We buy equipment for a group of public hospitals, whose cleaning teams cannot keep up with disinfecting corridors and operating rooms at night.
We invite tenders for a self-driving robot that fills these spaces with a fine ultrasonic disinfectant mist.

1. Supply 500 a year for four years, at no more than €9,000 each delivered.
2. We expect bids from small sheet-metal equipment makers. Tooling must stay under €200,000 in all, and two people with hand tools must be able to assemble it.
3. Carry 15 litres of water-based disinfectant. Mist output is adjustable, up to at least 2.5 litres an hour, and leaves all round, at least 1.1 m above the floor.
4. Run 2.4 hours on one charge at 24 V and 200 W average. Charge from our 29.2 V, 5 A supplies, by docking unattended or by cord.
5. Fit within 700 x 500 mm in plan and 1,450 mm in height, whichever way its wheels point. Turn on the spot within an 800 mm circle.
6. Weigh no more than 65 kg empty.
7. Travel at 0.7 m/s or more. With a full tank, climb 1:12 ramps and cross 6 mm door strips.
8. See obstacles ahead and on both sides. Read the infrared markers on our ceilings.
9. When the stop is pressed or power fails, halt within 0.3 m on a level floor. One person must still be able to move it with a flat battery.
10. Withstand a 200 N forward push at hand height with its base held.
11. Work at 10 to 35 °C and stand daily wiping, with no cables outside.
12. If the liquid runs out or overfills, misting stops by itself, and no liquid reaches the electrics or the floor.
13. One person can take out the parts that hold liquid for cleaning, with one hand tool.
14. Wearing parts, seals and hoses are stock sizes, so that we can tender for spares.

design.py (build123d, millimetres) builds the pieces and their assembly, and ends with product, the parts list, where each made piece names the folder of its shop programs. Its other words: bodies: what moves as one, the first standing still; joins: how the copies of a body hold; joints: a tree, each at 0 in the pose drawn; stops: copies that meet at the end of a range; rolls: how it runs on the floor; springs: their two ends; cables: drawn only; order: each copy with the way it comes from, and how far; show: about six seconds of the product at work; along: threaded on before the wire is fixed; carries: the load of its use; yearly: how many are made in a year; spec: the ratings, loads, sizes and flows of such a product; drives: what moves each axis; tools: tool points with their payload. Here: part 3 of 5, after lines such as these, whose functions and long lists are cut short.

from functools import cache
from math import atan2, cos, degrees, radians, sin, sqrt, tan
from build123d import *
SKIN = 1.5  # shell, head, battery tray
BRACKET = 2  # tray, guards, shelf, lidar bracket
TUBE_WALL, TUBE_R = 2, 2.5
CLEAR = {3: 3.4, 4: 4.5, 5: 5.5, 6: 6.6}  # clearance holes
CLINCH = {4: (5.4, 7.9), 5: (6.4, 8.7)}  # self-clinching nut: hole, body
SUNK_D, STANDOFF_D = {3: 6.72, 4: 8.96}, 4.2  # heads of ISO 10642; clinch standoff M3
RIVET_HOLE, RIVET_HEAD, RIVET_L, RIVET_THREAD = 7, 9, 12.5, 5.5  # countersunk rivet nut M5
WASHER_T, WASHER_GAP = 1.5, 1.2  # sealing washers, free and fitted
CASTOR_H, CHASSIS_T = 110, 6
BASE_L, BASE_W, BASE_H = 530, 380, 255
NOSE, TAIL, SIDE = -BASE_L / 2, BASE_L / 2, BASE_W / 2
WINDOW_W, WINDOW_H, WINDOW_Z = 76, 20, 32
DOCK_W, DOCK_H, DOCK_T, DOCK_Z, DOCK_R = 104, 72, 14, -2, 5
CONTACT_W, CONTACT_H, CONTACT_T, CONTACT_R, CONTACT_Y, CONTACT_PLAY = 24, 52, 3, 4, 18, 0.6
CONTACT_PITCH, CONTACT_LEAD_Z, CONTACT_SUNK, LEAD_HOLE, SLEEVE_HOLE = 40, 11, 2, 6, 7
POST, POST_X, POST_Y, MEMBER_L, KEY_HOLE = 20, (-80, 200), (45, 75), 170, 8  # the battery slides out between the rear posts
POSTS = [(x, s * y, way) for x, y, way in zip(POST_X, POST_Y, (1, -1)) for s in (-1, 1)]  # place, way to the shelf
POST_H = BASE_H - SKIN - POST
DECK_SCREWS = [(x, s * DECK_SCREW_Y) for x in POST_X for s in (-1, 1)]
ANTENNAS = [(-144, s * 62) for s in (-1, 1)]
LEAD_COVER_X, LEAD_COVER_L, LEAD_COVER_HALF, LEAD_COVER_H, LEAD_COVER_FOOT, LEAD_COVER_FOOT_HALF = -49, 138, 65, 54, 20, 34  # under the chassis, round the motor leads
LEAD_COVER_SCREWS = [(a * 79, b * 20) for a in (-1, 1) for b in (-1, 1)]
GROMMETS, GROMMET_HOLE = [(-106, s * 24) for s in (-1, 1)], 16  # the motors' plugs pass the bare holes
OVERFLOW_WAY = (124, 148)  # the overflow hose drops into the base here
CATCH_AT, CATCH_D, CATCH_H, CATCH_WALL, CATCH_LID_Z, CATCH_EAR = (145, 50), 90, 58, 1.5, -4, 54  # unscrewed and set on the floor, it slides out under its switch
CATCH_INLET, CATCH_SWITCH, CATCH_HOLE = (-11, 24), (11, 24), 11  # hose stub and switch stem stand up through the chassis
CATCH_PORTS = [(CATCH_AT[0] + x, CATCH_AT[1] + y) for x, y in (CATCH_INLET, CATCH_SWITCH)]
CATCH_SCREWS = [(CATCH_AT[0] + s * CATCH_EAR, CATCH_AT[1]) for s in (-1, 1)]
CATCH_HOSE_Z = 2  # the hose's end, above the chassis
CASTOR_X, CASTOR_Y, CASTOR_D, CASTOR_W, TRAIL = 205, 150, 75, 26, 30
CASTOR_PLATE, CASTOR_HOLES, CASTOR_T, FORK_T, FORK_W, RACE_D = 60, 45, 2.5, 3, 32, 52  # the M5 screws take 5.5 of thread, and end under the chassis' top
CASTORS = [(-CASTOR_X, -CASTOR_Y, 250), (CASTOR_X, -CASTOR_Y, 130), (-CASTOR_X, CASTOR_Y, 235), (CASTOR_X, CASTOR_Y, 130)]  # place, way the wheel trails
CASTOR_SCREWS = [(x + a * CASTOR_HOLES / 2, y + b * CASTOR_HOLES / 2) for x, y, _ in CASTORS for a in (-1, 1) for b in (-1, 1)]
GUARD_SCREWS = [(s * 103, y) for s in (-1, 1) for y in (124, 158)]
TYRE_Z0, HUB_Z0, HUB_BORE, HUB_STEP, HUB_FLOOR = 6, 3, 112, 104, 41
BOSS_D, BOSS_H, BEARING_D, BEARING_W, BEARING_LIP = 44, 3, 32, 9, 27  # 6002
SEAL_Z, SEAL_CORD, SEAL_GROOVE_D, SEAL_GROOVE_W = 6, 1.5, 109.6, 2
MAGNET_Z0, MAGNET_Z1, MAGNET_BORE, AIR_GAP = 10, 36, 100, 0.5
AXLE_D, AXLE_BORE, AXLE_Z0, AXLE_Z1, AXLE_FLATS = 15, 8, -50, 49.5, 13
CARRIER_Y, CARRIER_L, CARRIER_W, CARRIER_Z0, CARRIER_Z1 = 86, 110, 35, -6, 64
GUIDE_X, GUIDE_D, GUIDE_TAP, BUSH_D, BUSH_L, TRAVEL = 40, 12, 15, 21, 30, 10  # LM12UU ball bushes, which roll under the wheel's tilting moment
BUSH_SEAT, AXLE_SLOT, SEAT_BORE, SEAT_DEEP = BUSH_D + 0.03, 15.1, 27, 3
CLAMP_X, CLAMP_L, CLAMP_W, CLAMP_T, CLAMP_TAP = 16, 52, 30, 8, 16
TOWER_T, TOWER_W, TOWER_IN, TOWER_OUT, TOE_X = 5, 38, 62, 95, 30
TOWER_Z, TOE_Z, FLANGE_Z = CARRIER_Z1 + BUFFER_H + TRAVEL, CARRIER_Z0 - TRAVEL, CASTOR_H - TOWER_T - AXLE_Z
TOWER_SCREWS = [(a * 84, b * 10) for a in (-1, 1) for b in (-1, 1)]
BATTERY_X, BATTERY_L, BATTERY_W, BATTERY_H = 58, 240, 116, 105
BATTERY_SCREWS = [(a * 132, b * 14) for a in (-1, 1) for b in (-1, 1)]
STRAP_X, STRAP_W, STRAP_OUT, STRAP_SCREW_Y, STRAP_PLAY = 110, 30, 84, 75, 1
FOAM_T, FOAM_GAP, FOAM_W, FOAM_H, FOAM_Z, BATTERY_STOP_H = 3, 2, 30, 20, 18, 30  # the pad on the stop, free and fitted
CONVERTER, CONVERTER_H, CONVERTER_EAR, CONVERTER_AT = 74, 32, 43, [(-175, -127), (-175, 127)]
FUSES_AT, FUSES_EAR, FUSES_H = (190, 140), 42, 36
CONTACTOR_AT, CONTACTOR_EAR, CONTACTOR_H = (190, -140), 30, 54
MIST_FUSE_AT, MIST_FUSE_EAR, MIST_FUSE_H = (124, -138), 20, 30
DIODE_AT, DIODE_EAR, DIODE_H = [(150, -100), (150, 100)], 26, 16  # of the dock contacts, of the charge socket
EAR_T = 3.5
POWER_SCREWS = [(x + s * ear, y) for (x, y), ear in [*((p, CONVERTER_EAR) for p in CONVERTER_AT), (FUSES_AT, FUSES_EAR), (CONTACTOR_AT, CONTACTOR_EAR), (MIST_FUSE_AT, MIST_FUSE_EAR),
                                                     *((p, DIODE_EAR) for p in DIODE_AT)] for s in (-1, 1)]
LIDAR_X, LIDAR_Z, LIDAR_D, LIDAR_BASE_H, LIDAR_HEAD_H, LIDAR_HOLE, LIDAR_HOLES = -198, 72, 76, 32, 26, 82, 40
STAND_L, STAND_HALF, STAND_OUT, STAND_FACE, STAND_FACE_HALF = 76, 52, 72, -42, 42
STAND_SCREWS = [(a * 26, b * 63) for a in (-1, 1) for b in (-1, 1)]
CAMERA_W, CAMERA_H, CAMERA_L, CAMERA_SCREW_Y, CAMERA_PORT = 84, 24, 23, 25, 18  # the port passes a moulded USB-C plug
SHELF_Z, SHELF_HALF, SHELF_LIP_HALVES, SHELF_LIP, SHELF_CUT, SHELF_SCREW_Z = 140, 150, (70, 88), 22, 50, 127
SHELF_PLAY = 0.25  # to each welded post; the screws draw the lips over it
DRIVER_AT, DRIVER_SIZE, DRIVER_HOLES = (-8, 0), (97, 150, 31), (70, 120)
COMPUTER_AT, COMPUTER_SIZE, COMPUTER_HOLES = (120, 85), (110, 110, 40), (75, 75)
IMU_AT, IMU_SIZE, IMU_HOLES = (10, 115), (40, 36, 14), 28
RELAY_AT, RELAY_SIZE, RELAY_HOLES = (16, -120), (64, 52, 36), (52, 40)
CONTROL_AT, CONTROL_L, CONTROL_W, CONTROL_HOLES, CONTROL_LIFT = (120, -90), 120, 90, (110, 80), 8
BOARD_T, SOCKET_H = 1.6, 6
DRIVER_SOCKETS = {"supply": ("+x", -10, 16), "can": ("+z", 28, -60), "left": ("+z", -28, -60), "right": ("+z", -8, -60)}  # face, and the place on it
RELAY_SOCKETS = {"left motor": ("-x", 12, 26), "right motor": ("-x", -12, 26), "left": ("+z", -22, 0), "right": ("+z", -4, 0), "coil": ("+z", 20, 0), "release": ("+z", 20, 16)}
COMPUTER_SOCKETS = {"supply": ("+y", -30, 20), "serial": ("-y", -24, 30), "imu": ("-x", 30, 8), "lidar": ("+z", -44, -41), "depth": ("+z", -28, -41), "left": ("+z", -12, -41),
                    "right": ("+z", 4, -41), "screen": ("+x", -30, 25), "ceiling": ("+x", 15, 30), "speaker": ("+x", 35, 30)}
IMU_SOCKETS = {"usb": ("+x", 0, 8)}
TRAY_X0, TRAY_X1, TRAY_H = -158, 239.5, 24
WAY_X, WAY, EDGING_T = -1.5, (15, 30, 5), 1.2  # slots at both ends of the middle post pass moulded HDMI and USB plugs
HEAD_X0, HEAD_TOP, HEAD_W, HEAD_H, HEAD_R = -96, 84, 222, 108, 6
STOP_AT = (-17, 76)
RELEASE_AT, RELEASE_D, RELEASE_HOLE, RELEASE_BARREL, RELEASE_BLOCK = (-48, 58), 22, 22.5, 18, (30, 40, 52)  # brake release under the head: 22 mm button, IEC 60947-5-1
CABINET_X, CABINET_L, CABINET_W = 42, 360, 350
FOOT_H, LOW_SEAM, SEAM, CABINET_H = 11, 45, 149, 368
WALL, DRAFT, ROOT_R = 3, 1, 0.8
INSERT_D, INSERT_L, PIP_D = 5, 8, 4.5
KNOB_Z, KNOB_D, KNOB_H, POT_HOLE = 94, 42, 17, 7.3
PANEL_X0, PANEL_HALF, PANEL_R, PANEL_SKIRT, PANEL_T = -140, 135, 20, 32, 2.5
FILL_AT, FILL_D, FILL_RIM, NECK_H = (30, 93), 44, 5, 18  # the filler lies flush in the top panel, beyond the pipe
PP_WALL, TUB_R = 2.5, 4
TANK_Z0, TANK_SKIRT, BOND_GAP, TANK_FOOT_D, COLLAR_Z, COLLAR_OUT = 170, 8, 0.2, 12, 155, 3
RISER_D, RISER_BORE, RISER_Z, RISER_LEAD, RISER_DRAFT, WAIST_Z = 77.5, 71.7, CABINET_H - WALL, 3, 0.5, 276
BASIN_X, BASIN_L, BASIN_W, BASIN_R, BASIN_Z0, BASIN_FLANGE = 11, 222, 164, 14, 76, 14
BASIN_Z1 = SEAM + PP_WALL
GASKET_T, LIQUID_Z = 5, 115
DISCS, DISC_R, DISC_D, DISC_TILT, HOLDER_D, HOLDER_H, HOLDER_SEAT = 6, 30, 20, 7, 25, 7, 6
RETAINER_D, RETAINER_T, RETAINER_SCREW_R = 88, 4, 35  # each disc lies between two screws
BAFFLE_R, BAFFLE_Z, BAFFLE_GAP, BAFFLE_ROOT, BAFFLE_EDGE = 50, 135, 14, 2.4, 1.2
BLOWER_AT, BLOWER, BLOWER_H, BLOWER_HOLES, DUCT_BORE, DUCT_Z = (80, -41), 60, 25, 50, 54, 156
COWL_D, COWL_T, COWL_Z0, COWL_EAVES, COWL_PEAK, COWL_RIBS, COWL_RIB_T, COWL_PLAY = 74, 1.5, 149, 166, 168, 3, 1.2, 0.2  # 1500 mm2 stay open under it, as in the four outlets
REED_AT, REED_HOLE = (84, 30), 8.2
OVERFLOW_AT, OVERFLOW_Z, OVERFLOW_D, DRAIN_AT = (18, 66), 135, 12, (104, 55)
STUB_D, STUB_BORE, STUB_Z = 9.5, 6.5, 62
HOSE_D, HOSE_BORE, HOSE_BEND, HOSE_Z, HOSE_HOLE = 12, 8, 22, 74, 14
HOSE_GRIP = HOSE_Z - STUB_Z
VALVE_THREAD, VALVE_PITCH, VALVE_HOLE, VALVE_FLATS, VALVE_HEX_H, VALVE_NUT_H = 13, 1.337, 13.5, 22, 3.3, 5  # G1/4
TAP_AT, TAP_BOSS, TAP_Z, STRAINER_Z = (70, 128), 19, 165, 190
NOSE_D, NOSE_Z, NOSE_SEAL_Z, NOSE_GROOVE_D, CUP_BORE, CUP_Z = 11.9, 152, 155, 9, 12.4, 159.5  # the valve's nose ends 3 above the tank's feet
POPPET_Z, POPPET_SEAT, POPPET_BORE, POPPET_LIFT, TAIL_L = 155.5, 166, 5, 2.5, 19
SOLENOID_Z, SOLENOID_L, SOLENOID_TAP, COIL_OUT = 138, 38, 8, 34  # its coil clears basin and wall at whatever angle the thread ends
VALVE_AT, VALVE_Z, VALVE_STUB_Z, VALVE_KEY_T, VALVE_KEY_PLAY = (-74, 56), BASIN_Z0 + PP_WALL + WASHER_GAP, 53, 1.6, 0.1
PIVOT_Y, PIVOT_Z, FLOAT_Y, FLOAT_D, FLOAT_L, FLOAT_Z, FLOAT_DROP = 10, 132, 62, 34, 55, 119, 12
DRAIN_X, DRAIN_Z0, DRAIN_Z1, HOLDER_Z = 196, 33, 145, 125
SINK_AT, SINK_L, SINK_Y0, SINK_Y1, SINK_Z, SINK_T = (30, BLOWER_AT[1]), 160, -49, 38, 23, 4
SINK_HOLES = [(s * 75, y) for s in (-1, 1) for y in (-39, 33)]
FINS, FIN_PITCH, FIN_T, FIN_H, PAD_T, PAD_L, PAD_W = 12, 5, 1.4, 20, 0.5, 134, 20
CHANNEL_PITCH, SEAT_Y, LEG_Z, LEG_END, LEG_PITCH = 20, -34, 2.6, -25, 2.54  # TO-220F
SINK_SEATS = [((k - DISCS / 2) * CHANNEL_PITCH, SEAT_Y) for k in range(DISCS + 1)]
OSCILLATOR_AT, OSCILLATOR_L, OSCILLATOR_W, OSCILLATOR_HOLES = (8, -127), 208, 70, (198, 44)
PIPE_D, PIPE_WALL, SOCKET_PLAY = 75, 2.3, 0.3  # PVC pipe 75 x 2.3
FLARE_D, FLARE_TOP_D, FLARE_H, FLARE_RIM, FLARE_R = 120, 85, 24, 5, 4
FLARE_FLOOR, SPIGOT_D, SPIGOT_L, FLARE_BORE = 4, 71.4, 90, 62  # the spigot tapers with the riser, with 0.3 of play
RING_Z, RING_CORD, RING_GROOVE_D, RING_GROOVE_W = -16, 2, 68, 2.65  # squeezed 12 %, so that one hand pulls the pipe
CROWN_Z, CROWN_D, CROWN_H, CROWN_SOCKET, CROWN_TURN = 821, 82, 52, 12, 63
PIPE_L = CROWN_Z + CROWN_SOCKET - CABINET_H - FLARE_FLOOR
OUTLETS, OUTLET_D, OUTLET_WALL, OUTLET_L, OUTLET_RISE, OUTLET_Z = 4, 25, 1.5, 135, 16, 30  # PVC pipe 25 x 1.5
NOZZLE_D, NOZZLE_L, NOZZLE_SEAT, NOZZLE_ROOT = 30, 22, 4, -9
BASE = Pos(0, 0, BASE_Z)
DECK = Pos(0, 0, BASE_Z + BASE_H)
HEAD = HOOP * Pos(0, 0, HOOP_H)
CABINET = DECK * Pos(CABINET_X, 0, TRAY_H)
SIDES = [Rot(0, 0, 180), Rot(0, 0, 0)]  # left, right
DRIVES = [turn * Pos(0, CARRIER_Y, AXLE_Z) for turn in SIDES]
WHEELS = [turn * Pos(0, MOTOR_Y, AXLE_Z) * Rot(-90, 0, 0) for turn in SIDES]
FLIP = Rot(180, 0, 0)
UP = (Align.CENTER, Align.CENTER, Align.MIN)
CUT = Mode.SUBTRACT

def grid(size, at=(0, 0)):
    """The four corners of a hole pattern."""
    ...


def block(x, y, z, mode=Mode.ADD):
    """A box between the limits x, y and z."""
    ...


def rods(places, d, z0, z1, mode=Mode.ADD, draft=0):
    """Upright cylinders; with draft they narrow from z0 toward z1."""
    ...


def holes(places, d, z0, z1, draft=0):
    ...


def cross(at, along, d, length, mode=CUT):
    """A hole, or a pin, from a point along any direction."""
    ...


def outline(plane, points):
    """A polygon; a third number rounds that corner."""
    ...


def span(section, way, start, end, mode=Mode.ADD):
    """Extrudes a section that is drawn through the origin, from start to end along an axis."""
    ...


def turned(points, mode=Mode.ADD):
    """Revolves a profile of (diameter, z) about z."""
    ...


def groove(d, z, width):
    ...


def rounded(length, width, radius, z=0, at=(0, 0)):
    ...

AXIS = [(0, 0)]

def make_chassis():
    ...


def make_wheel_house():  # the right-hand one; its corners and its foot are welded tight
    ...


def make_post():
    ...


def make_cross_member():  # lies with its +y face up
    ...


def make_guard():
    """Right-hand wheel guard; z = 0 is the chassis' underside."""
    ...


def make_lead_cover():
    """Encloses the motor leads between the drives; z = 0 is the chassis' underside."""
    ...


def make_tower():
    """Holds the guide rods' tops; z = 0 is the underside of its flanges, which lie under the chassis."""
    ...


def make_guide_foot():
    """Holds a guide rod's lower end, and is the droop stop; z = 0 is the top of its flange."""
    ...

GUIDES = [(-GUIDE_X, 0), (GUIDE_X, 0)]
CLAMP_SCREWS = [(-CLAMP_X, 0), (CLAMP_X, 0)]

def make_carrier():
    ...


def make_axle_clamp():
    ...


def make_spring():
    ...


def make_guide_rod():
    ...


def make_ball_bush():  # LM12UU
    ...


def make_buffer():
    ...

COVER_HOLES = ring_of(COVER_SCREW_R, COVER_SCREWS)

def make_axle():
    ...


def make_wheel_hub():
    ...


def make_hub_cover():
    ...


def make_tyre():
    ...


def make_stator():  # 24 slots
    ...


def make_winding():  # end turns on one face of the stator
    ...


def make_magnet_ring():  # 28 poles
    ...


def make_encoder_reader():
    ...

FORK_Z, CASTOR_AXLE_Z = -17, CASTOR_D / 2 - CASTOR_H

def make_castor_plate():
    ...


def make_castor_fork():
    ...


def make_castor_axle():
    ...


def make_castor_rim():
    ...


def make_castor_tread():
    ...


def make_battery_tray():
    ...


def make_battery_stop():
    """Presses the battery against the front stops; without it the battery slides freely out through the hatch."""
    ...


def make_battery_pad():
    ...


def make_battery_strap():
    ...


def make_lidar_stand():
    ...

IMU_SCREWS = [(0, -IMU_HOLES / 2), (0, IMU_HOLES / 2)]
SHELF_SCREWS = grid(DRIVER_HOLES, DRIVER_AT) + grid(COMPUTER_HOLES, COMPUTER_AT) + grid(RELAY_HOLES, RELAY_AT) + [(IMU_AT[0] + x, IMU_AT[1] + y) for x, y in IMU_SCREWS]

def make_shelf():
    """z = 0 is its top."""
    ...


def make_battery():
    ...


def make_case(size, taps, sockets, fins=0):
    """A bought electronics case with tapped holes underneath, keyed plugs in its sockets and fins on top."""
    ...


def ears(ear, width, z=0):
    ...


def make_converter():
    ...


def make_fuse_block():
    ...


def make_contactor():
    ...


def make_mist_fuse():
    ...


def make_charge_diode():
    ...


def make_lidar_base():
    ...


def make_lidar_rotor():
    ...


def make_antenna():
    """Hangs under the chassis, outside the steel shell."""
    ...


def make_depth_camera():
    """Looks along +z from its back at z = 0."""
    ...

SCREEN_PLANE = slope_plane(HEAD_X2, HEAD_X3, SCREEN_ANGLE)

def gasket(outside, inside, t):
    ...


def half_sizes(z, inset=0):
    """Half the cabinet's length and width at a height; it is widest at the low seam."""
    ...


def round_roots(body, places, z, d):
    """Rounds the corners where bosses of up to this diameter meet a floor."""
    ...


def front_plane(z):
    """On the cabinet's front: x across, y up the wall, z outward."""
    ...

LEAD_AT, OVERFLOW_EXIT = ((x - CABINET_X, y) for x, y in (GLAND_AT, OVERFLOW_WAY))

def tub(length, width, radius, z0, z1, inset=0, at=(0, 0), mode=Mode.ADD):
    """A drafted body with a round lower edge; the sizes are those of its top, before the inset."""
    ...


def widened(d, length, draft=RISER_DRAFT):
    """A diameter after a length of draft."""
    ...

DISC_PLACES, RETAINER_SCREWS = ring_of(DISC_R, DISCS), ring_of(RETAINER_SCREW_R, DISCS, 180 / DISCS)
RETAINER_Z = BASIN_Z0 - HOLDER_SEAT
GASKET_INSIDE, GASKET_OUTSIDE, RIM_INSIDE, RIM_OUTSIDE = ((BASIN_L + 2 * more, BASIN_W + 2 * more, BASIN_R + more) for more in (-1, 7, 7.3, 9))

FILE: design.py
def make_basin():
    floor, at, root, edge = BASIN_Z0 + PP_WALL, (BASIN_X, 0), BAFFLE_ROOT / 2, BAFFLE_EDGE / 2
    with BuildPart() as basin:
        tub(BASIN_L, BASIN_W, BASIN_R, BASIN_Z0, BASIN_Z1, 0, at)
        extrude(rounded(BASIN_L + 2 * BASIN_FLANGE, BASIN_W + 2 * BASIN_FLANGE, BASIN_R + BASIN_FLANGE, SEAM, at), amount=PP_WALL)
        extrude(rounded(*RIM_OUTSIDE, BASIN_Z1, at), amount=PP_WALL, taper=DRAFT)  # rim round the gasket
        extrude(rounded(*RIM_INSIDE, BASIN_Z1, at), amount=PP_WALL, taper=-DRAFT, mode=CUT)
        tub(BASIN_L, BASIN_W, BASIN_R, BASIN_Z0, BASIN_Z1, PP_WALL, at, CUT)
        with BuildPart():  # baffle round the discs, open at three places, and two cross walls that halve the slosh's length
            turned([(2 * (BAFFLE_R - root), floor), (2 * (BAFFLE_R + root), floor), (2 * (BAFFLE_R + edge), BAFFLE_Z), (2 * (BAFFLE_R - edge), BAFFLE_Z)])
            gap = outline(Plane.YZ, [(-BAFFLE_GAP / 2, floor), (BAFFLE_GAP / 2, floor), (BAFFLE_GAP / 2 + 2, BAFFLE_Z), (-BAFFLE_GAP / 2 - 2, BAFFLE_Z)])
            for angle in (60, 180, 300):
                extrude(Rot(0, 0, angle) * gap, amount=2 * BAFFLE_R, dir=(cos(radians(angle)), sin(radians(angle)), 0), mode=CUT)
            wall = outline(Plane.XZ, [(-root, floor), (root, floor), (edge, BAFFLE_Z), (-edge, BAFFLE_Z)])
            for s in (-1, 1):
                span(wall, Axis.Y, *sorted((s * BAFFLE_R, s * (BASIN_W / 2 - PP_WALL + 0.5))))
        rods([BLOWER_AT], DUCT_BORE + 2 * PP_WALL, floor, DUCT_Z, draft=DRAFT)  # air duct, which ends above the basin's rim
        round_roots(basin, [BLOWER_AT], floor, DUCT_BORE + 2 * PP_WALL)
        holes([BLOWER_AT], DUCT_BORE, BASIN_Z0, DUCT_Z, draft=DRAFT)
        rods(grid(BLOWER_HOLES, BLOWER_AT), 7.5, floor, BASIN_Z0 + 11, draft=2)
        holes(grid(BLOWER_HOLES, BLOWER_AT), 2.8, BASIN_Z0, BASIN_Z0 + 9, draft=0.5)
        rods(RETAINER_SCREWS, 7.5, BASIN_Z0, RETAINER_Z, draft=2)
        rods(AXIS, PIP_D, BASIN_Z0, STUB_Z, draft=DRAFT)  # centres the retainer
        rods([OVERFLOW_AT, DRAIN_AT], STUB_D, BASIN_Z0, STUB_Z, draft=DRAFT)  # for 8 mm hose
        round_roots(basin, [*RETAINER_SCREWS, *AXIS, OVERFLOW_AT, DRAIN_AT], BASIN_Z0, STUB_D)
        rods([OVERFLOW_AT], widened(OVERFLOW_D, OVERFLOW_Z - floor, DRAFT), floor, OVERFLOW_Z, draft=DRAFT)  # standpipe
        for place, top in ((OVERFLOW_AT, OVERFLOW_Z), (DRAIN_AT, floor)):
            holes([place], widened(STUB_BORE, top - STUB_Z, DRAFT), top, STUB_Z, draft=DRAFT)
        rods(RETAINER_SCREWS, 7.5, floor, floor + 4, draft=2)
        holes(RETAINER_SCREWS, 2.8, RETAINER_Z, floor + 2, draft=0.5)
        holes(DISC_PLACES, DISC_D, BASIN_Z0, floor)
        holes([REED_AT], REED_HOLE, BASIN_Z0, floor)
        holes([VALVE_AT], VALVE_HOLE, BASIN_Z0, floor)
        for s in (-1, 1):  # two keys hold the float valve by its hexagon, and so aim the float, while its nut is tightened from below
            x = VALVE_AT[0] + s * ((VALVE_FLATS + VALVE_KEY_T) / 2 + VALVE_KEY_PLAY)
            extrude(rounded(VALVE_KEY_T, 16, 0.5, floor, (x, VALVE_AT[1])), amount=WASHER_GAP + VALVE_HEX_H, taper=RISER_DRAFT)
    return basin.part


COWL_ROOM = [(0, COWL_Z0), (COWL_D - 2 * COWL_T, COWL_Z0), (widened(COWL_D - 2 * COWL_T, COWL_Z0 - COWL_EAVES, DRAFT), COWL_EAVES - COWL_T, 1), (0, COWL_PEAK - COWL_T)]
COWL_PIP_Z = TANK_Z0 - 0.5


def make_duct_cowl():
    """Sheds the drops from the tank's floor into the basin. It stands on the air duct, and lifts off for cleaning once the tank is off."""
    seat = widened(DUCT_BORE + 2 * PP_WALL, BASIN_Z0 + PP_WALL - DUCT_Z, DRAFT) / 2 + COWL_PLAY
    outer = (COWL_D - COWL_T) / 2
    with BuildPart() as cowl:
        turned([(0, COWL_Z0), (COWL_D, COWL_Z0), (widened(COWL_D, COWL_Z0 - COWL_EAVES, DRAFT), COWL_EAVES, 1 + COWL_T), (0, COWL_PEAK)])
        rods(AXIS, PIP_D, COWL_PEAK - 1, COWL_PIP_Z, draft=DRAFT)  # stub of the sprue; the tank's floor over it keeps the cowl on
        with BuildPart(mode=CUT):
            turned(COWL_ROOM)
            with BuildSketch(Plane.XY.offset(COWL_Z0)):  # ribs
                with PolarLocations(seat - 5, COWL_RIBS):
                    Rectangle(outer, COWL_RIB_T, align=(Align.MIN, Align.CENTER))
            extrude(amount=COWL_PEAK - COWL_Z0, taper=-RISER_DRAFT, mode=CUT)
        holes(AXIS, widened(2 * seat, DUCT_Z - COWL_Z0, DRAFT), COWL_Z0, DUCT_Z, draft=DRAFT)  # their steps take the duct's rim
    return cowl.part


def make_basin_gasket():  # one length of strip, bent round inside the basin's rim
    return gasket(GASKET_OUTSIDE, GASKET_INSIDE, GASKET_T)


def make_retainer():
    with BuildPart() as plate:
        rods(AXIS, RETAINER_D, 0, RETAINER_T)
        holes(DISC_PLACES, 14, 0, RETAINER_T)
        holes(RETAINER_SCREWS, 4, 0, RETAINER_T)
        holes(AXIS, PIP_D + 0.3, 0, RETAINER_T)
    return plate.part


def make_disc():
    with BuildPart() as disc:
        with Locations(Location((0, 0, HOLDER_SEAT / 2), (0, -DISC_TILT, 0))):
            Cylinder(DISC_D / 2, 1.2)
    return disc.part


def make_disc_holder():
    with BuildPart() as holder:
        rods(AXIS, HOLDER_D, 0, HOLDER_H)
        rods(AXIS, DISC_D + 0.7, 0, HOLDER_SEAT + PP_WALL)  # seals in the basin's floor, and against its underside
        holes(AXIS, DISC_D - 4, 0, 2 * HOLDER_H)
        add(make_disc(), mode=CUT)
    return holder.part


def make_blower_frame():
    with BuildPart() as frame:
        extrude(rounded(BLOWER, BLOWER, 4), amount=BLOWER_H)
        holes(AXIS, BLOWER - 3, 0, BLOWER_H)
        holes(grid(BLOWER_HOLES), 4.3, 0, BLOWER_H)
        turned([(0, BLOWER_H), (26, BLOWER_H), (26, BLOWER_H - 3), (20, BLOWER_H - 3), (20, 6), (0, 6)])  # motor
        with Locations((0, 0, BLOWER_H - 1.5)), PolarLocations(21, 4):
            Box(17, 3, 3)
    return frame.part


def make_impeller():
    with BuildPart() as impeller:
        rods(AXIS, 26, 2, BLOWER_H - 4)
        with Locations((0, 0, 11.5)), PolarLocations(18.5, 7):
            Box(16, 15, 1.2, rotation=(40, 0, 0))
        holes(AXIS, 20.1, 5.9, BLOWER_H)
    return impeller.part


def make_tank_valve():
    """Screwed into the tank's floor from below; its strainer stands in the liquid."""
    floor, shoulder, strainer = TANK_Z0 + WALL, TAP_Z - WASHER_GAP, VALVE_THREAD - 2
    with BuildPart() as valve:
        turned([(0, NOSE_Z), (NOSE_D - 1, NOSE_Z), (NOSE_D, NOSE_Z + 0.5), (NOSE_D, shoulder), (VALVE_THREAD, shoulder), (VALVE_THREAD, floor), (strainer, floor), (strainer, STRAINER_Z), (0, STRAINER_Z)])
        hexagon(VALVE_FLATS, shoulder - VALVE_HEX_H, shoulder)
        groove(NOSE_GROOVE_D, NOSE_SEAL_Z, RING_GROOVE_W)
        holes(AXIS, POPPET_BORE, NOSE_Z, POPPET_SEAT)
        holes(AXIS, strainer - 1.6, POPPET_SEAT, STRAINER_Z - 1)
        with Locations((0, 0, floor + 1)), PolarLocations(0, 2, angular_range=180):
            Box(VALVE_THREAD, 4, STRAINER_Z - floor - 3, align=UP, mode=CUT)
    return valve.part


def make_poppet():
    head = POPPET_SEAT + POPPET_LIFT
    with BuildPart() as poppet:
        rods(AXIS, POPPET_BORE + 1, head, head + 1.5)
        with Locations((0, 0, POPPET_Z)), PolarLocations(0, 3):  # guide wings
            Box(POPPET_BORE / 2 - 0.1, 0.8, head - POPPET_Z, align=(Align.MIN, Align.CENTER, Align.MIN))
        rods(AXIS, 1.6, POPPET_Z, head)
    return poppet.part


def make_tank_socket():
    end, floor = SEAM - TAIL_L, NOSE_Z - 0.5
    with BuildPart() as socket:
        hexagon(VALVE_FLATS, SEAM, CUP_Z)
        rods(AXIS, VALVE_THREAD, end, SEAM)
        turned([(0, end), (8, end), (8, floor), (CUP_BORE, floor), (CUP_BORE, CUP_Z - 1.5), (CUP_BORE + 1.6, CUP_Z), (0, CUP_Z)], CUT)  # the poppet shuts before the O-ring leaves this bore
        block((-0.8, 0.8), (-4.5, 4.5), (SEAM - 4, SEAM))  # bridge, and the pin on it
        rods(AXIS, 1.6, SEAM, POPPET_Z)
    return socket.part


SOLENOID_END = SOLENOID_Z - SOLENOID_L
COIL_Z = SOLENOID_END + 15

def make_feed_solenoid():
    with BuildPart() as solenoid:
        extrude(rounded(VALVE_FLATS, VALVE_FLATS, 4, SOLENOID_END), amount=SOLENOID_L)
        rods(AXIS, STUB_D, SOLENOID_END, SOLENOID_END - HOSE_GRIP - 2, draft=DRAFT)
        cross((0, 0, COIL_Z), (-1, 0, 0), 20, COIL_OUT, Mode.ADD)
        holes(AXIS, VALVE_THREAD, SOLENOID_Z - SOLENOID_TAP - 2, SOLENOID_Z)
        holes(AXIS, 3, 0, SOLENOID_Z)
    return solenoid.part


def make_valve_body():
    """G1/4 float valve, fed from below; x = y = 0 is its stem, the lever points to +y."""
    tail, seat = VALVE_STUB_Z + HOSE_GRIP + 2, PIVOT_Z - 3
    with BuildPart() as body:
        turned([(0, tail), (VALVE_THREAD, tail), (VALVE_THREAD, VALVE_Z), (12, VALVE_Z), (12, seat - 5), (8, seat), (0, seat)])
        hexagon(VALVE_FLATS, VALVE_Z, VALVE_Z + VALVE_HEX_H, turn=30)
        rods(AXIS, STUB_D, tail, VALVE_STUB_Z, draft=DRAFT)
        for s in (-1, 1):  # cheeks of the pivot
            block((s * 4.2, s * 6.2), (2, PIVOT_Y + 4), (PIVOT_Z - 16, PIVOT_Z + 4))
        cross((-6.2, PIVOT_Y, PIVOT_Z), (1, 0, 0), 3, 12.4, Mode.ADD)
        holes(AXIS, 4, VALVE_STUB_Z, seat)
    return body.part


def make_float():
    """As it rises, the lever's short arm comes down on the seat."""
    knee = PIVOT_Y + 28
    with BuildPart() as float_:
        with Locations(Plane((0, FLOAT_Y, FLOAT_Z), z_dir=(0, 1, 0))):
            Cylinder(FLOAT_D / 2, FLOAT_L, align=UP)
        fillet(float_.edges().filter_by(GeomType.CIRCLE), 8)
        span(outline(Plane.YZ, [(-5, PIVOT_Z - 3), (knee, PIVOT_Z - 3), (FLOAT_Y + 4, FLOAT_Z - 3), (FLOAT_Y + 4, FLOAT_Z + 3), (knee + 2, PIVOT_Z + 3), (-5, PIVOT_Z + 3)]), Axis.X, -4, 4)
        cross((-4, PIVOT_Y, PIVOT_Z), (1, 0, 0), 3.1, 8)
    return float_.part


def make_catch_lid():
    """z = 0 is the chassis' underside."""
    with BuildPart() as lid:
        ears(CATCH_EAR, 16, -EAR_T)
        turned([(0, CATCH_LID_Z + 2), (CATCH_D + 4, CATCH_LID_Z + 2, 1.5), (CATCH_D + 4, CATCH_LID_Z - 10), (CATCH_D, CATCH_LID_Z - 10), (CATCH_D, CATCH_LID_Z), (0, CATCH_LID_Z)])
        rods([CATCH_INLET], STUB_D, CATCH_LID_Z, CHASSIS_T + CATCH_HOSE_Z + HOSE_GRIP, draft=RISER_DRAFT)
        holes([CATCH_INLET], STUB_BORE, CATCH_LID_Z, CATCH_H)
        rods([CATCH_SWITCH], 8, 6 - CATCH_H, CHASSIS_T + 4)  # stem and float of the switch, which opens at 100 ml
        rods([CATCH_SWITCH], 19, 8 - CATCH_H, 24 - CATCH_H)
        holes([(0, -24)], 2, CATCH_LID_Z, 0)  # vent
    return lid.part


def make_catch_bottle():
    bore, floor = CATCH_D - 2 * CATCH_WALL, CATCH_WALL - CATCH_H
    with BuildPart() as bottle:
        turned([(0, -CATCH_H), (CATCH_D, -CATCH_H, 5), (CATCH_D, CATCH_LID_Z), (bore, CATCH_LID_Z), (bore, floor, 5 - CATCH_WALL), (0, floor)])
    return bottle.part


def make_level_switch():
    """z = 0 is the face that bears on its sealing washer."""
    with BuildPart() as switch:
        turned([(0, -14), (8, -14), (8, 0), (18, 0), (18, 3), (7, 3), (7, 22), (19, 22, 2), (19, 38, 2), (7, 38), (7, 44), (12, 44), (12, 46), (0, 46)])
    return switch.part


DRAIN_RUN = [(*DRAIN_AT, HOSE_Z), (*DRAIN_AT, DRAIN_Z0), (DRAIN_X, DRAIN_AT[1], DRAIN_Z0), (DRAIN_X, DRAIN_AT[1], DRAIN_Z1)]
OVERFLOW_RUN = [(*OVERFLOW_AT, HOSE_Z), (*OVERFLOW_AT, 39), (-75, 85, 37), (-60, OVERFLOW_EXIT[1], 36), (*OVERFLOW_EXIT, 34),  # the loop lets the basin lift out
                *[(x - CABINET_X, y, z - BASE_H - TRAY_H) for x, y, z in ((*OVERFLOW_WAY, 110), (*CATCH_PORTS[0], 75), (*CATCH_PORTS[0], CATCH_HOSE_Z))]]  # it falls all the way to the catch bottle
FEED_RUN = [(*TAP_AT, SOLENOID_END - 2), (*TAP_AT, 60), (-140, 92, 60), (-140, VALVE_AT[1], 28), (*VALVE_AT, 28), (*VALVE_AT, VALVE_STUB_Z + HOSE_GRIP)]  # its loop, too, lets the basin lift out
HOLDER_OUT = DRAIN_X - half_sizes(HOLDER_Z)[0]


def make_hose(corners):
    with BuildPart() as hose:
        with BuildLine() as run:
            FilletPolyline(*corners, radius=HOSE_BEND)
        with BuildSketch(Plane.XY.move(Pos(corners[0]))):
            Circle(HOSE_D / 2)
            Circle(HOSE_BORE / 2, mode=CUT)
        sweep(path=run.wire())
    return hose.part


def make_hose_clip():
    with BuildPart() as clip:
        rods(AXIS, HOSE_D + 1.4, 0, 7)
        for s in (-1, 1):  # ears
            block((s * 1.5, s * 2.2), (0, HOSE_D / 2 + 5), (1, 6))
        holes(AXIS, HOSE_D - 0.2, 0, 7)
    return clip.part


def make_hose_holder():
    """z = 0 is its adhesive back; the hose lies along y."""
    with BuildPart() as holder:
        extrude(rounded(20, 20, 3), amount=2)
        block((-3, 3), (-5, 5), (2, HOLDER_OUT))
        cross((0, -5, HOLDER_OUT), (0, 1, 0), HOSE_D + 3, 10, Mode.ADD)
        cross((0, -5, HOLDER_OUT), (0, 1, 0), HOSE_D - 0.4, 10)
        block((-4.5, 4.5), (-5, 5), (HOLDER_OUT, HOLDER_OUT + HOSE_D), CUT)
    return holder.part


def make_drain_plug():
    with BuildPart() as plug:
        turned([(0, -12), (HOSE_BORE - 1, -12), (HOSE_BORE + 1, -10), (HOSE_BORE + 1, 0), (HOSE_D + 2, 0), (HOSE_D + 2, 6, 1.5), (0, 6)])
    return plug.part


def make_fill_plug():
    cup, floor = FILL_D - 6, -11
    with BuildPart() as plug:
        turned([(0, floor - 3), (FILL_D - 2, floor - 3), (FILL_D + 0.6, floor), (FILL_D + 0.6, 0), (FILL_D + 2 * FILL_RIM, 0), (FILL_D + 2 * FILL_RIM, PANEL_T), (cup, PANEL_T), (cup, floor), (0, floor)])
        block((-2, 2), (-FILL_D / 2 + 2, FILL_D / 2 - 2), (floor, PANEL_T))  # grip
        holes([(cup / 4, 0)], 1.5, floor - 3, floor)  # vents the tank
    return plug.part


COMB = [((k - (FINS - 1) / 2) * FIN_PITCH + s * FIN_T / 2, SINK_T + z) for k in range(FINS) for s, z in ((-1, 0), (-1, FIN_H), (1, FIN_H), (1, 0))]
SINK_SECTION = [(SINK_Y0, 0), (SINK_Y1, 0), (SINK_Y1, SINK_T), *COMB[::-1], (SINK_Y0, SINK_T)]


def make_heat_sink():
    with BuildPart() as sink:
        span(outline(Plane.YZ, SINK_SECTION), Axis.X, -SINK_L / 2, SINK_L / 2)
        holes(SINK_HOLES, CLEAR[3], 0, SINK_T)
        holes(SINK_SEATS, 3, 0, SINK_T)
    return sink.part


def make_oscillator_board():
    with BuildPart() as board:
        Box(OSCILLATOR_L, OSCILLATOR_W, BOARD_T, align=UP)
        holes(grid(OSCILLATOR_HOLES), 3.2, 0, BOARD_T)
    return board.part


def make_thermal_pad():
    with BuildPart() as pad:
        block((-PAD_L / 2, PAD_L / 2), (SINK_Y0, SINK_Y0 + PAD_W), (0, PAD_T))
        holes(SINK_SEATS, CLEAR[3], 0, PAD_T)
    return pad.part


TAB_T = 2.7


def make_to220(legs):
    """A fully insulated TO-220 case on its back; the origin is in its hole, and its legs point to -y."""
    with BuildPart() as case:
        block((-5, 5), (-12.6, 3.3), (0, TAB_T))
        block((-5, 5), (-12.6, -3.4), (0, 4.7))
        holes(AXIS, 3.2, 0, TAB_T)
        for k in legs:
            block((k * LEG_PITCH - 0.4, k * LEG_PITCH + 0.4), (LEG_END, -12.6), (LEG_Z, LEG_Z + 0.5))
    return case.part


# ---------------------------------------------------------------- mist pipe


SOCKET_D, SPIGOT_END = PIPE_D + SOCKET_PLAY, widened(SPIGOT_D, WALL + RISER_LEAD - SPIGOT_L)
FOOT_SPIGOT = [(SPIGOT_END - 2, -SPIGOT_L), (SPIGOT_END, 2 - SPIGOT_L), (SPIGOT_D, -WALL - RISER_LEAD), (SPIGOT_D, 0), (FLARE_D, 0)]
FOOT_FLARE = [(FLARE_TOP_D, FLARE_H, FLARE_R), (FLARE_D, FLARE_RIM, FLARE_R)]
FOOT_SOCKET = [(SOCKET_D + 2, FLARE_H), (SOCKET_D, FLARE_H - 1), (SOCKET_D, FLARE_FLOOR), (FLARE_BORE, FLARE_FLOOR), (FLARE_BORE, -SPIGOT_L)]


def make_pipe_foot():
    with BuildPart() as foot:
        turned([*FOOT_SPIGOT, *FOOT_FLARE[::-1], *FOOT_SOCKET])
        groove(RING_GROOVE_D, RING_Z, RING_GROOVE_W)
    return foot.part


def make_pipe(d, wall, length):
    with BuildPart() as pipe:
        rods(AXIS, d, 0, length)
        holes(AXIS, d - 2 * wall, 0, length)
    return pipe.part


def make_mist_pipe():
    return make_pipe(PIPE_D, PIPE_WALL, PIPE_L)


def make_outlet():
    return make_pipe(OUTLET_D, OUTLET_WALL, OUTLET_L)


NOZZLES = [Rot(0, 0, 360 * k / OUTLETS) * Pos(CROWN_D / 2, 0, OUTLET_Z) * Rot(0, 90 - OUTLET_RISE, 0) for k in range(OUTLETS)]
CROWN_OUTSIDE = [(0, 0), (CROWN_D, 0), (CROWN_D - 1, CROWN_H, 4), (0, CROWN_H)]
CROWN_ROOM = [(0, 0), (SOCKET_D + 1.6, 0), (SOCKET_D + 0.1, 0.8), (SOCKET_D - 0.2, CROWN_SOCKET), (PIPE_D - 1.5, CROWN_SOCKET), (PIPE_D - 2.3, CROWN_H - 3.5, 1.5), (0, CROWN_H - 3.5)]


def make_outlet_hub():
    with BuildPart() as hub:
        turned(CROWN_OUTSIDE)
        turned(CROWN_ROOM, CUT)
        with Locations(*NOZZLES):
            holes(AXIS, NOZZLE_D, NOZZLE_ROOT - 5, NOZZLE_L)
    return hub.part


NOZZLE_OUTSIDE = [(NOZZLE_D - 1.1, NOZZLE_L), (NOZZLE_D - 0.1, NOZZLE_L - 0.5), (NOZZLE_D - 0.1, NOZZLE_ROOT)]
NOZZLE_INSIDE = [(OUTLET_D + 1.15, NOZZLE_L), (OUTLET_D + 0.15, NOZZLE_L - 0.5), (OUTLET_D + 0.15, NOZZLE_SEAT), (OUTLET_D - 2 * OUTLET_WALL, NOZZLE_SEAT), (OUTLET_D - 2 * OUTLET_WALL, NOZZLE_ROOT)]


def make_outlet_socket():
    with BuildPart() as socket:
        turned([*NOZZLE_OUTSIDE[::-1], *NOZZLE_INSIDE])
    return socket.part


# ---------------------------------------------------------------- standard parts

BUTTON = {3: (5.7, 1.65, 2), 4: (7.6, 2.2, 2.5), 5: (9.5, 2.75, 3), 6: (10.5, 3.3, 4)}  # ISO 7380: head, height, key
CAP = {3: (5.5, 2.5), 4: (7, 3), 5: (8.5, 4), 6: (10, 5)}  # ISO 4762: head, key
PAN = {2.9: (5.5, 2.4), 3.5: (6.6, 2.9), 4.2: (8, 3.5)}  # tapping screw: head, height


def hexagon(flats, z0, z1, mode=Mode.ADD, turn=0):
    with BuildSketch(Plane.XY.offset(z0)) as sketch:
        RegularPolygon(flats / 2, 6, major_radius=False, rotation=turn)
    extrude(sketch.sketch, amount=z1 - z0, mode=mode)


def make_screw(name):
    """A screw by its standard name; its head bears on z = 0."""
    kind, size = name.split()
    d, length = (float(v) for v in size.lstrip("M").split("x"))
    shank = [(0, -length), (0.8 * d, -length), (d, 0.1 * d - length)]
    with BuildPart() as screw:
        if kind == "ISO7380":
            head, high, key = BUTTON[d]
            turned([*shank, (d, 0), (head, 0), (head, 0.55 * high, 0.45 * high), (0.5 * head, high), (0, high)])
            hexagon(key, 0.35 * high, high, CUT)
        elif kind == "ISO4762":
            head, key = CAP[d]
            turned([*shank, (d, 0), (head, 0), (head, 0.9 * d), (head - 0.2 * d, d), (0, d)])
            hexagon(key, 0.45 * d, d, CUT)
        elif kind == "ISO10642":
            turned([*shank, (d, (d - SUNK_D[d]) / 2), (SUNK_D[d], 0), (0, 0)])
            hexagon(BUTTON[d][2], -0.4 * d, 0, CUT)
        else:
            head, high = PAN[d]
            turned([(0, -length), (0.2 * d, -length), (d, 0.8 * d - length), (d, 0), (head, 0), (head, 0.58 * high), (0.66 * head, high), (0, high)])
            with Locations((0, 0, high)), PolarLocations(0, 2, angular_range=180):
                Box(0.55 * head, 0.8, high, mode=CUT)
    return screw.part


def make_nut(d, flats, high):
    with BuildPart() as nut:
        hexagon(flats, 0, high)
        holes(AXIS, d, 0, high)
    return nut.part


def make_clinch_nut(d):
    with BuildPart() as nut:
        turned([(d, -0.9), (CLINCH[d][0], -0.9), (CLINCH[d][0], 0), (CLINCH[d][1], 0), (CLINCH[d][1], 2), (d, 2)])
    return nut.part


def make_ring(bore, d, high, inner=0, outer=0):
    """A plain ring; inner and outer chamfer its edges."""
    with BuildPart() as ring:
        rods(AXIS, d, 0, high)
        holes(AXIS, bore, 0, high)
        for size, edges in ((inner, bore), (outer, d)):
            if size:
                chamfer([e for e in ring.edges().filter_by(GeomType.CIRCLE) if abs(2 * e.radius - edges) < 1e-3], size)
    return ring.part


def make_o_ring(bore, cord):
    with BuildPart() as ring:
        Torus((bore + cord) / 2, cord / 2)
    return ring.part


def make_spacer():  # male and female
    with BuildPart() as spacer:
        hexagon(7, 0, TRAY_H - BRACKET)
        rods(AXIS, 4, -6, 0)
        holes(AXIS, 4, TRAY_H - BRACKET - 10, TRAY_H)
        holes(AXIS, 5.2, TRAY_H - BRACKET, TRAY_H - BRACKET - 0.6, draft=45)
    return spacer.part


def make_rivet_nut():
    neck = RIVET_THREAD - RIVET_L
    with BuildPart() as nut:
        turned([(5.6, 0), (RIVET_HEAD, 0), (RIVET_HOLE, (RIVET_HOLE - RIVET_HEAD) / 2), (RIVET_HOLE, 0.4 - RIVET_L), (RIVET_HOLE - 0.8, -RIVET_L), (5, -RIVET_L), (5, neck), (5.6, neck)])
    return nut.part


def make_grommet(d, t, bore):
    with BuildPart() as grommet:
        turned([(bore, 2), (d + 4, 2, 1), (d + 4, 0), (d, 0), (d, -t), (d + 2.5, -t), (d + 1, -t - 2), (bore, -t - 2)])
    return grommet.part


def make_edging(t):
    """Lines a cable slot in a sheet whose top is z = 0; it is open at one end, and goes in after the leads."""
    length, width, radius = WAY
    with BuildPart() as edging:
        for z, grow, high in ((0, EDGING_T, EDGING_T), (-t, 0, t), (-t - EDGING_T, EDGING_T, EDGING_T)):
            extrude(rounded(length + 2 * grow, width + 2 * grow, radius + grow, z), amount=high)
        extrude(rounded(length - 2, width - 2, radius - 1, EDGING_T), amount=-t - 2 * EDGING_T, mode=CUT)
        block((-0.25, 0.25), (0, width), (-t - EDGING_T, EDGING_T), CUT)
    return edging.part


def make_lead_sleeve(hole, bore):
    with BuildPart() as sleeve:
        turned([(bore, 1.5), (hole + 4, 1.5, 0.5), (hole + 4, 0), (hole + 0.5, 0), (hole + 0.5, -7), (hole - 0.5, -8), (bore, -8)])
    return sleeve.part


def make_gland():  # M20 x 1.5
    with BuildPart() as gland:
        turned([(0, -9), (20, -9), (20, 0), (19, 0), (19, 6), (26, 6), (26, 21), (19, 28), (0, 28)])
        hexagon(24, 0, 4)
        holes(AXIS, 15, -9, 12)
        holes(AXIS, 6, 12, 28)  # in the slit insert
    return gland.part


def make_insert(d, length):
    with BuildPart() as insert:
        rods(AXIS, d + 1, -length, 0)
        holes(AXIS, d, -length, 0)
    return insert.part


# ---------------------------------------------------------------- assembly

# Machine screws that go into metal have a locking patch
SCREWS = {
    "Castor screw": "ISO7380 M5x8", "Tower screw": "ISO4762 M6x16", "Rod screw": "ISO4762 M6x16", "Clamp screw": "ISO4762 M6x20", "Guard screw": "ISO7380 M5x8", "Cover screw": "ISO7380 M3x10",
    "Battery screw": "ISO7380 M5x8", "Power screw": "ISO4762 M4x8", "Stand screw": "ISO4762 M4x8", "Lidar screw": "ISO7380 M3x6", "Camera screw": "ISO7380 M3x6",
    "Shelf screw": "ISO4762 M4x8", "Case screw": "ISO7380 M3x6", "Board screw": "ISO7380 M3x6", "Shell screw": "ISO7380 M4x10", "Deck screw": "ISO7380 M5x16",
    "Nose screw": "ISO7380 M4x6", "Tray screw": "ISO10642 M4x10", "Rail screw": "ISO7380 M5x30", "Gusset screw": "ISO7380 M5x8", "Foot screw": "ISO7380 M4x10",
    "Dock screw": "ISO7380 M4x12", "Contact screw": "ISO10642 M3x12", "Head bolt": "ISO7380 M5x16", "Head screw": "ISO7380 M4x8", "Sensor screw": "ISO7380 M3x10",
    "Screen screw": "ISO7380 M3x6", "Pillar screw": "TAPPING 4.2x16", "Sink screw": "TAPPING 2.9x13", "Retainer screw": "TAPPING 3.5x13", "Blower screw": "TAPPING 3.5x32",
    "Nest screw": "ISO7380 M3x8", "Leg screw": "ISO7380 M5x16", "Hatch screw": "ISO7380 M4x6", "Oscillator screw": "TAPPING 2.9x13", "Transistor screw": "ISO7380 M3x8",
    "Catch screw": "ISO4762 M4x8", "Lead cover screw": "ISO7380 M4x6",
}
REAR = BASE * Location(Plane.YZ.offset(TAIL))  # on the rear wall: x across, y up, z outward
FRONT = CABINET * Location(front_plane(KNOB_Z))
POT = FRONT * Pos(0, 0, -WALL)
SCREEN = HEAD * Location(SCREEN_PLANE)
STOP = HEAD * Pos(*STOP_AT, HEAD_H)
BATTERY = BASE * Pos(BATTERY_X, 0, 0)
LIDAR = BASE * Pos(LIDAR_X, 0, 0)
CAMERA = LIDAR * Location(Plane((STAND_FACE, 0, WINDOW_Z), x_dir=(0, 1, 0), z_dir=(-1, 0, 0)))
SHELF = BASE * Pos(0, 0, SHELF_Z)
TAP = CABINET * Pos(*TAP_AT, 0)
VALVE = CABINET * Pos(*VALVE_AT, 0) * Rot(0, 0, 180)
CATCH = BASE * Pos(*CATCH_AT, -CHASSIS_T)
RELEASE = HEAD * Pos(*RELEASE_AT, 0)
FAN = CABINET * Pos(*BLOWER_AT, BASIN_Z0 - BLOWER_H)
CROWN = CABINET * Pos(0, 0, CROWN_Z) * Rot(0, 0, CROWN_TURN)
SWIVELS = [Pos(x, y, CASTOR_H) * Rot(0, 0, angle) for x, y, angle in CASTORS]
ROLLERS = [swivel * Pos(TRAIL, 0, CASTOR_AXLE_Z) * Rot(90, 0, 0) for swivel in SWIVELS]
BEARINGS = [wheel * Pos(0, 0, z) for wheel in WHEELS for z in (HUB_FLOOR, HUB_Z0 - BEARING_W)]
GUARDS = [turn * Pos(0, 0, CASTOR_H) for turn in SIDES]
LEAD_COVER = Pos(LEAD_COVER_X, 0, CASTOR_H)
TOWERS = [drive * Pos(0, 0, FLANGE_Z) for drive in DRIVES]
SINK = CABINET * Pos(*SINK_AT, SINK_Z)
CONTACTS = [REAR * Pos(s * CONTACT_Y, DOCK_Z, DOCK_T - CONTACT_SUNK) for s in (-1, 1)]
DISC_SEATS = [CABINET * Rot(0, 0, 360 * k / DISCS) * Pos(DISC_R, 0, RETAINER_Z) for k in range(DISCS)]
LYING = Rot(90, 0, 0)  # a tube along -y, with its +y face up


def at(frames, places, z, turn=Location()):
    """Places in one frame or in several."""
    return [frame * Pos(x, y, z) * turn for frame in (frames if isinstance(frames, list) else [frames]) for x, y in places]


def facing(frame, point, way):
    return frame * Location(Plane(point, z_dir=way))


HOSE_CLIPS = at(CABINET, [DRAIN_AT, OVERFLOW_AT], STUB_Z + 2) + at(BASE, CATCH_PORTS[:1], CATCH_HOSE_Z + 3) + at(TAP, AXIS, SOLENOID_END - HOSE_GRIP) + at(VALVE, AXIS, VALVE_STUB_Z + 2)


if __name__ == "__main__":
    screw = {name: make_screw(size) for name, size in SCREWS.items()}
    clinch = {d: make_clinch_nut(d) for d in CLINCH}
    panel_nut, rivet_nut = make_nut(16, 19, 4), make_rivet_nut()

    def put(piece, places):
        return [place * piece for place in places]

    assembly = Compound(children=[
        BASE * make_chassis(),  # Chassis-1
        *put(make_post(), [BASE * Pos(x, y, 0) * Rot(0, 0, 90 - 90 * way) for x, y, way in POSTS]),  # Post
        *put(make_cross_member(), at(BASE, [(x, MEMBER_L / 2) for x in POST_X], POST_H + POST / 2, LYING)),  # Cross member
        *put(rivet_nut, at(DECK, DECK_SCREWS, -SKIN)),  # Frame nut
        *put(make_wheel_house(), [BASE * turn for turn in SIDES]),  # Wheel house
        *put(make_grommet(GROMMET_HOLE, CHASSIS_T, 6), at(BASE, GROMMETS, 0)),  # Chassis grommet
        CATCH * make_catch_lid(),  # Catch lid-1
        CATCH * make_catch_bottle(),  # Catch bottle-1
        *put(screw["Catch screw"], at(BASE, CATCH_SCREWS, -CHASSIS_T - EAR_T, FLIP)),  # Catch screw
        *put(make_antenna(), at(BASE, ANTENNAS, -CHASSIS_T)),  # Antenna
        *put(panel_nut, at(BASE, ANTENNAS, 0)),  # Antenna nut

        *put(make_tower(), TOWERS),  # Tower
        *put(make_guide_foot(), [tower * turn for tower in TOWERS for turn in SIDES]),  # Guide foot
        *put(screw["Tower screw"], at(TOWERS, TOWER_SCREWS, -TOWER_T, FLIP)),  # Tower screw
        *put(make_guide_rod(), at(DRIVES, GUIDES, 0)),  # Guide rod
        *put(screw["Rod screw"], at(DRIVES, GUIDES, TOWER_Z + TOWER_T) + at(DRIVES, GUIDES, TOE_Z - TOWER_T, FLIP)),  # Rod screw
        *put(make_spring(), at(DRIVES, GUIDES, CARRIER_Z1 - SEAT_DEEP)),  # Spring
        *put(make_carrier(), DRIVES),  # Carrier
        *put(make_ball_bush(), at(DRIVES, GUIDES, CARRIER_Z1 - SEAT_DEEP - BUSH_L) + at(DRIVES, GUIDES, CARRIER_Z0)),  # Bush
        *put(make_buffer(), at(DRIVES, AXIS, CARRIER_Z1)),  # Buffer
        *put(make_axle_clamp(), at(DRIVES, AXIS, -AXLE_FLATS / 2 - CLAMP_T)),  # Axle clamp
        *put(screw["Clamp screw"], at(DRIVES, CLAMP_SCREWS, -AXLE_FLATS / 2 - CLAMP_T, FLIP)),  # Clamp screw

        *put(make_axle(), WHEELS),  # Axle
        *put(make_lead_sleeve(AXLE_BORE, 6), at(WHEELS, AXIS, AXLE_Z0, FLIP)),  # Axle sleeve
        *put(make_stator(), WHEELS),  # Stator
        *put(make_winding(), [w * place for w in WHEELS for place in (Pos(0, 0, MAGNET_Z1 - 1), Pos(0, 0, MAGNET_Z0 + 1) * FLIP)]),  # Winding
        *put(make_encoder_reader(), WHEELS),  # Encoder reader
        *put(make_ring(AXLE_D, 20.4, BEARING_W, inner=0.3), BEARINGS),  # Bearing inner ring
        *put(make_ring(20.6, BEARING_D, BEARING_W, outer=0.3), BEARINGS),  # Bearing outer ring
        *put(make_wheel_hub(), WHEELS),  # Wheel hub
        *put(make_magnet_ring(), WHEELS),  # Magnet ring
        *put(make_hub_cover(), WHEELS),  # Hub cover
        *put(make_ring(40, 54, 3), at(WHEELS, AXIS, HUB_Z0)),  # Encoder ring
        *put(make_o_ring(SEAL_GROOVE_D, SEAL_CORD), at(WHEELS, AXIS, SEAL_Z)),  # Cover seal
        *put(screw["Cover screw"], at(WHEELS, COVER_HOLES, 0, FLIP)),  # Cover screw
        *put(make_tyre(), WHEELS),  # Tyre
        *put(make_guard(), GUARDS),  # Guard
        *put(screw["Guard screw"], at(GUARDS, GUARD_SCREWS, -BRACKET, FLIP)),  # Guard screw
        LEAD_COVER * make_lead_cover(),  # Lead cover-1
        *put(screw["Lead cover screw"], at(LEAD_COVER, LEAD_COVER_SCREWS, -SKIN, FLIP)),  # Lead cover screw

        *put(make_castor_plate(), [Pos(x, y, CASTOR_H) for x, y, _ in CASTORS]),  # Castor plate
        *put(make_castor_fork(), SWIVELS),  # Castor fork
        *put(make_castor_axle(), ROLLERS),  # Castor axle
        *put(make_castor_rim(), ROLLERS),  # Castor rim
        *put(make_castor_tread(), ROLLERS),  # Castor tread
        *put(screw["Castor screw"], at(Location(), CASTOR_SCREWS, CASTOR_H - CASTOR_T, FLIP)),  # Castor screw

        BATTERY * make_battery_tray(),  # Battery tray-1
        BATTERY * Pos(0, 0, SKIN) * make_battery(),  # Battery-1
        BASE * Pos(STRAP_X, 0, 0) * make_battery_strap(),  # Battery strap-1
        BATTERY * Location(Plane((BATTERY_L / 2 + FOAM_GAP, 0, SKIN + FOAM_Z), x_dir=(0, 1, 0), z_dir=(-1, 0, 0))) * make_battery_pad(),  # Battery pad-1
        BATTERY * Pos(0, 0, SKIN) * make_battery_stop(),  # Battery stop-1
        *put(screw["Battery screw"], at(BATTERY, BATTERY_SCREWS[:2], SKIN) + at(BATTERY, BATTERY_SCREWS[2:], 2 * SKIN) + at(BASE, [(STRAP_X, s * STRAP_SCREW_Y) for s in (-1, 1)], SKIN)),  # Battery screw

        BASE * Pos(*CONVERTER_AT[0], 0) * make_converter(),  # Mist converter-1
        BASE * Pos(*CONVERTER_AT[1], 0) * make_converter(),  # Logic converter-1
        BASE * Pos(*FUSES_AT, 0) * make_fuse_block(),  # Fuse block-1
        BASE * Pos(*CONTACTOR_AT, 0) * make_contactor(),  # Contactor-1
        BASE * Pos(*MIST_FUSE_AT, 0) * make_mist_fuse(),  # Mist fuse-1
        *put(make_charge_diode(), at(BASE, DIODE_AT, 0)),  # Charge diode
        *put(screw["Power screw"], at(BASE, POWER_SCREWS, EAR_T)),  # Power screw
        LIDAR * make_lidar_stand(),  # Lidar stand-1
        LIDAR * Pos(0, 0, LIDAR_Z) * make_lidar_base(),  # Lidar base-1
        LIDAR * Pos(0, 0, LIDAR_Z) * make_lidar_rotor(),  # Lidar rotor-1
        CAMERA * make_depth_camera(),  # Depth camera-1
        *put(screw["Lidar screw"], at(LIDAR, grid(LIDAR_HOLES), LIDAR_Z - BRACKET, FLIP)),  # Lidar screw
        *put(screw["Camera screw"], at(CAMERA, [(s * CAMERA_SCREW_Y, 0) for s in (-1, 1)], -BRACKET, FLIP)),  # Camera screw
        *put(screw["Stand screw"], at(LIDAR, STAND_SCREWS, BRACKET)),  # Stand screw

        SHELF * make_shelf(),  # Shelf-1
        *put(clinch[4], [facing(BASE, (x + way * (POST / 2 + SHELF_PLAY + BRACKET), y, SHELF_SCREW_Z), (way, 0, 0)) for x, y, way in POSTS]),  # Shelf nut
        *put(screw["Shelf screw"], [facing(BASE, (x + way * (POST / 2 - TUBE_WALL), y, SHELF_SCREW_Z), (-way, 0, 0)) for x, y, way in POSTS]),  # Shelf screw
        SHELF * Pos(*DRIVER_AT, 0) * make_case(DRIVER_SIZE, grid(DRIVER_HOLES), DRIVER_SOCKETS, 11),  # Motor driver-1
        SHELF * Pos(*COMPUTER_AT, 0) * make_case(COMPUTER_SIZE, grid(COMPUTER_HOLES), COMPUTER_SOCKETS, 7),  # Computer-1
        SHELF * Pos(*IMU_AT, 0) * make_case(IMU_SIZE, IMU_SCREWS, IMU_SOCKETS),  # Inertial unit-1
        SHELF * Pos(*RELAY_AT, 0) * make_case(RELAY_SIZE, grid(RELAY_HOLES), RELAY_SOCKETS),  # Brake relay-1
        *put(screw["Case screw"], at(SHELF, SHELF_SCREWS, -BRACKET, FLIP)),  # Case screw
        *put(make_ring(3, STANDOFF_D, CONTROL_LIFT + BRACKET), at(SHELF, grid(CONTROL_HOLES, CONTROL_AT), -BRACKET)),  # Standoff
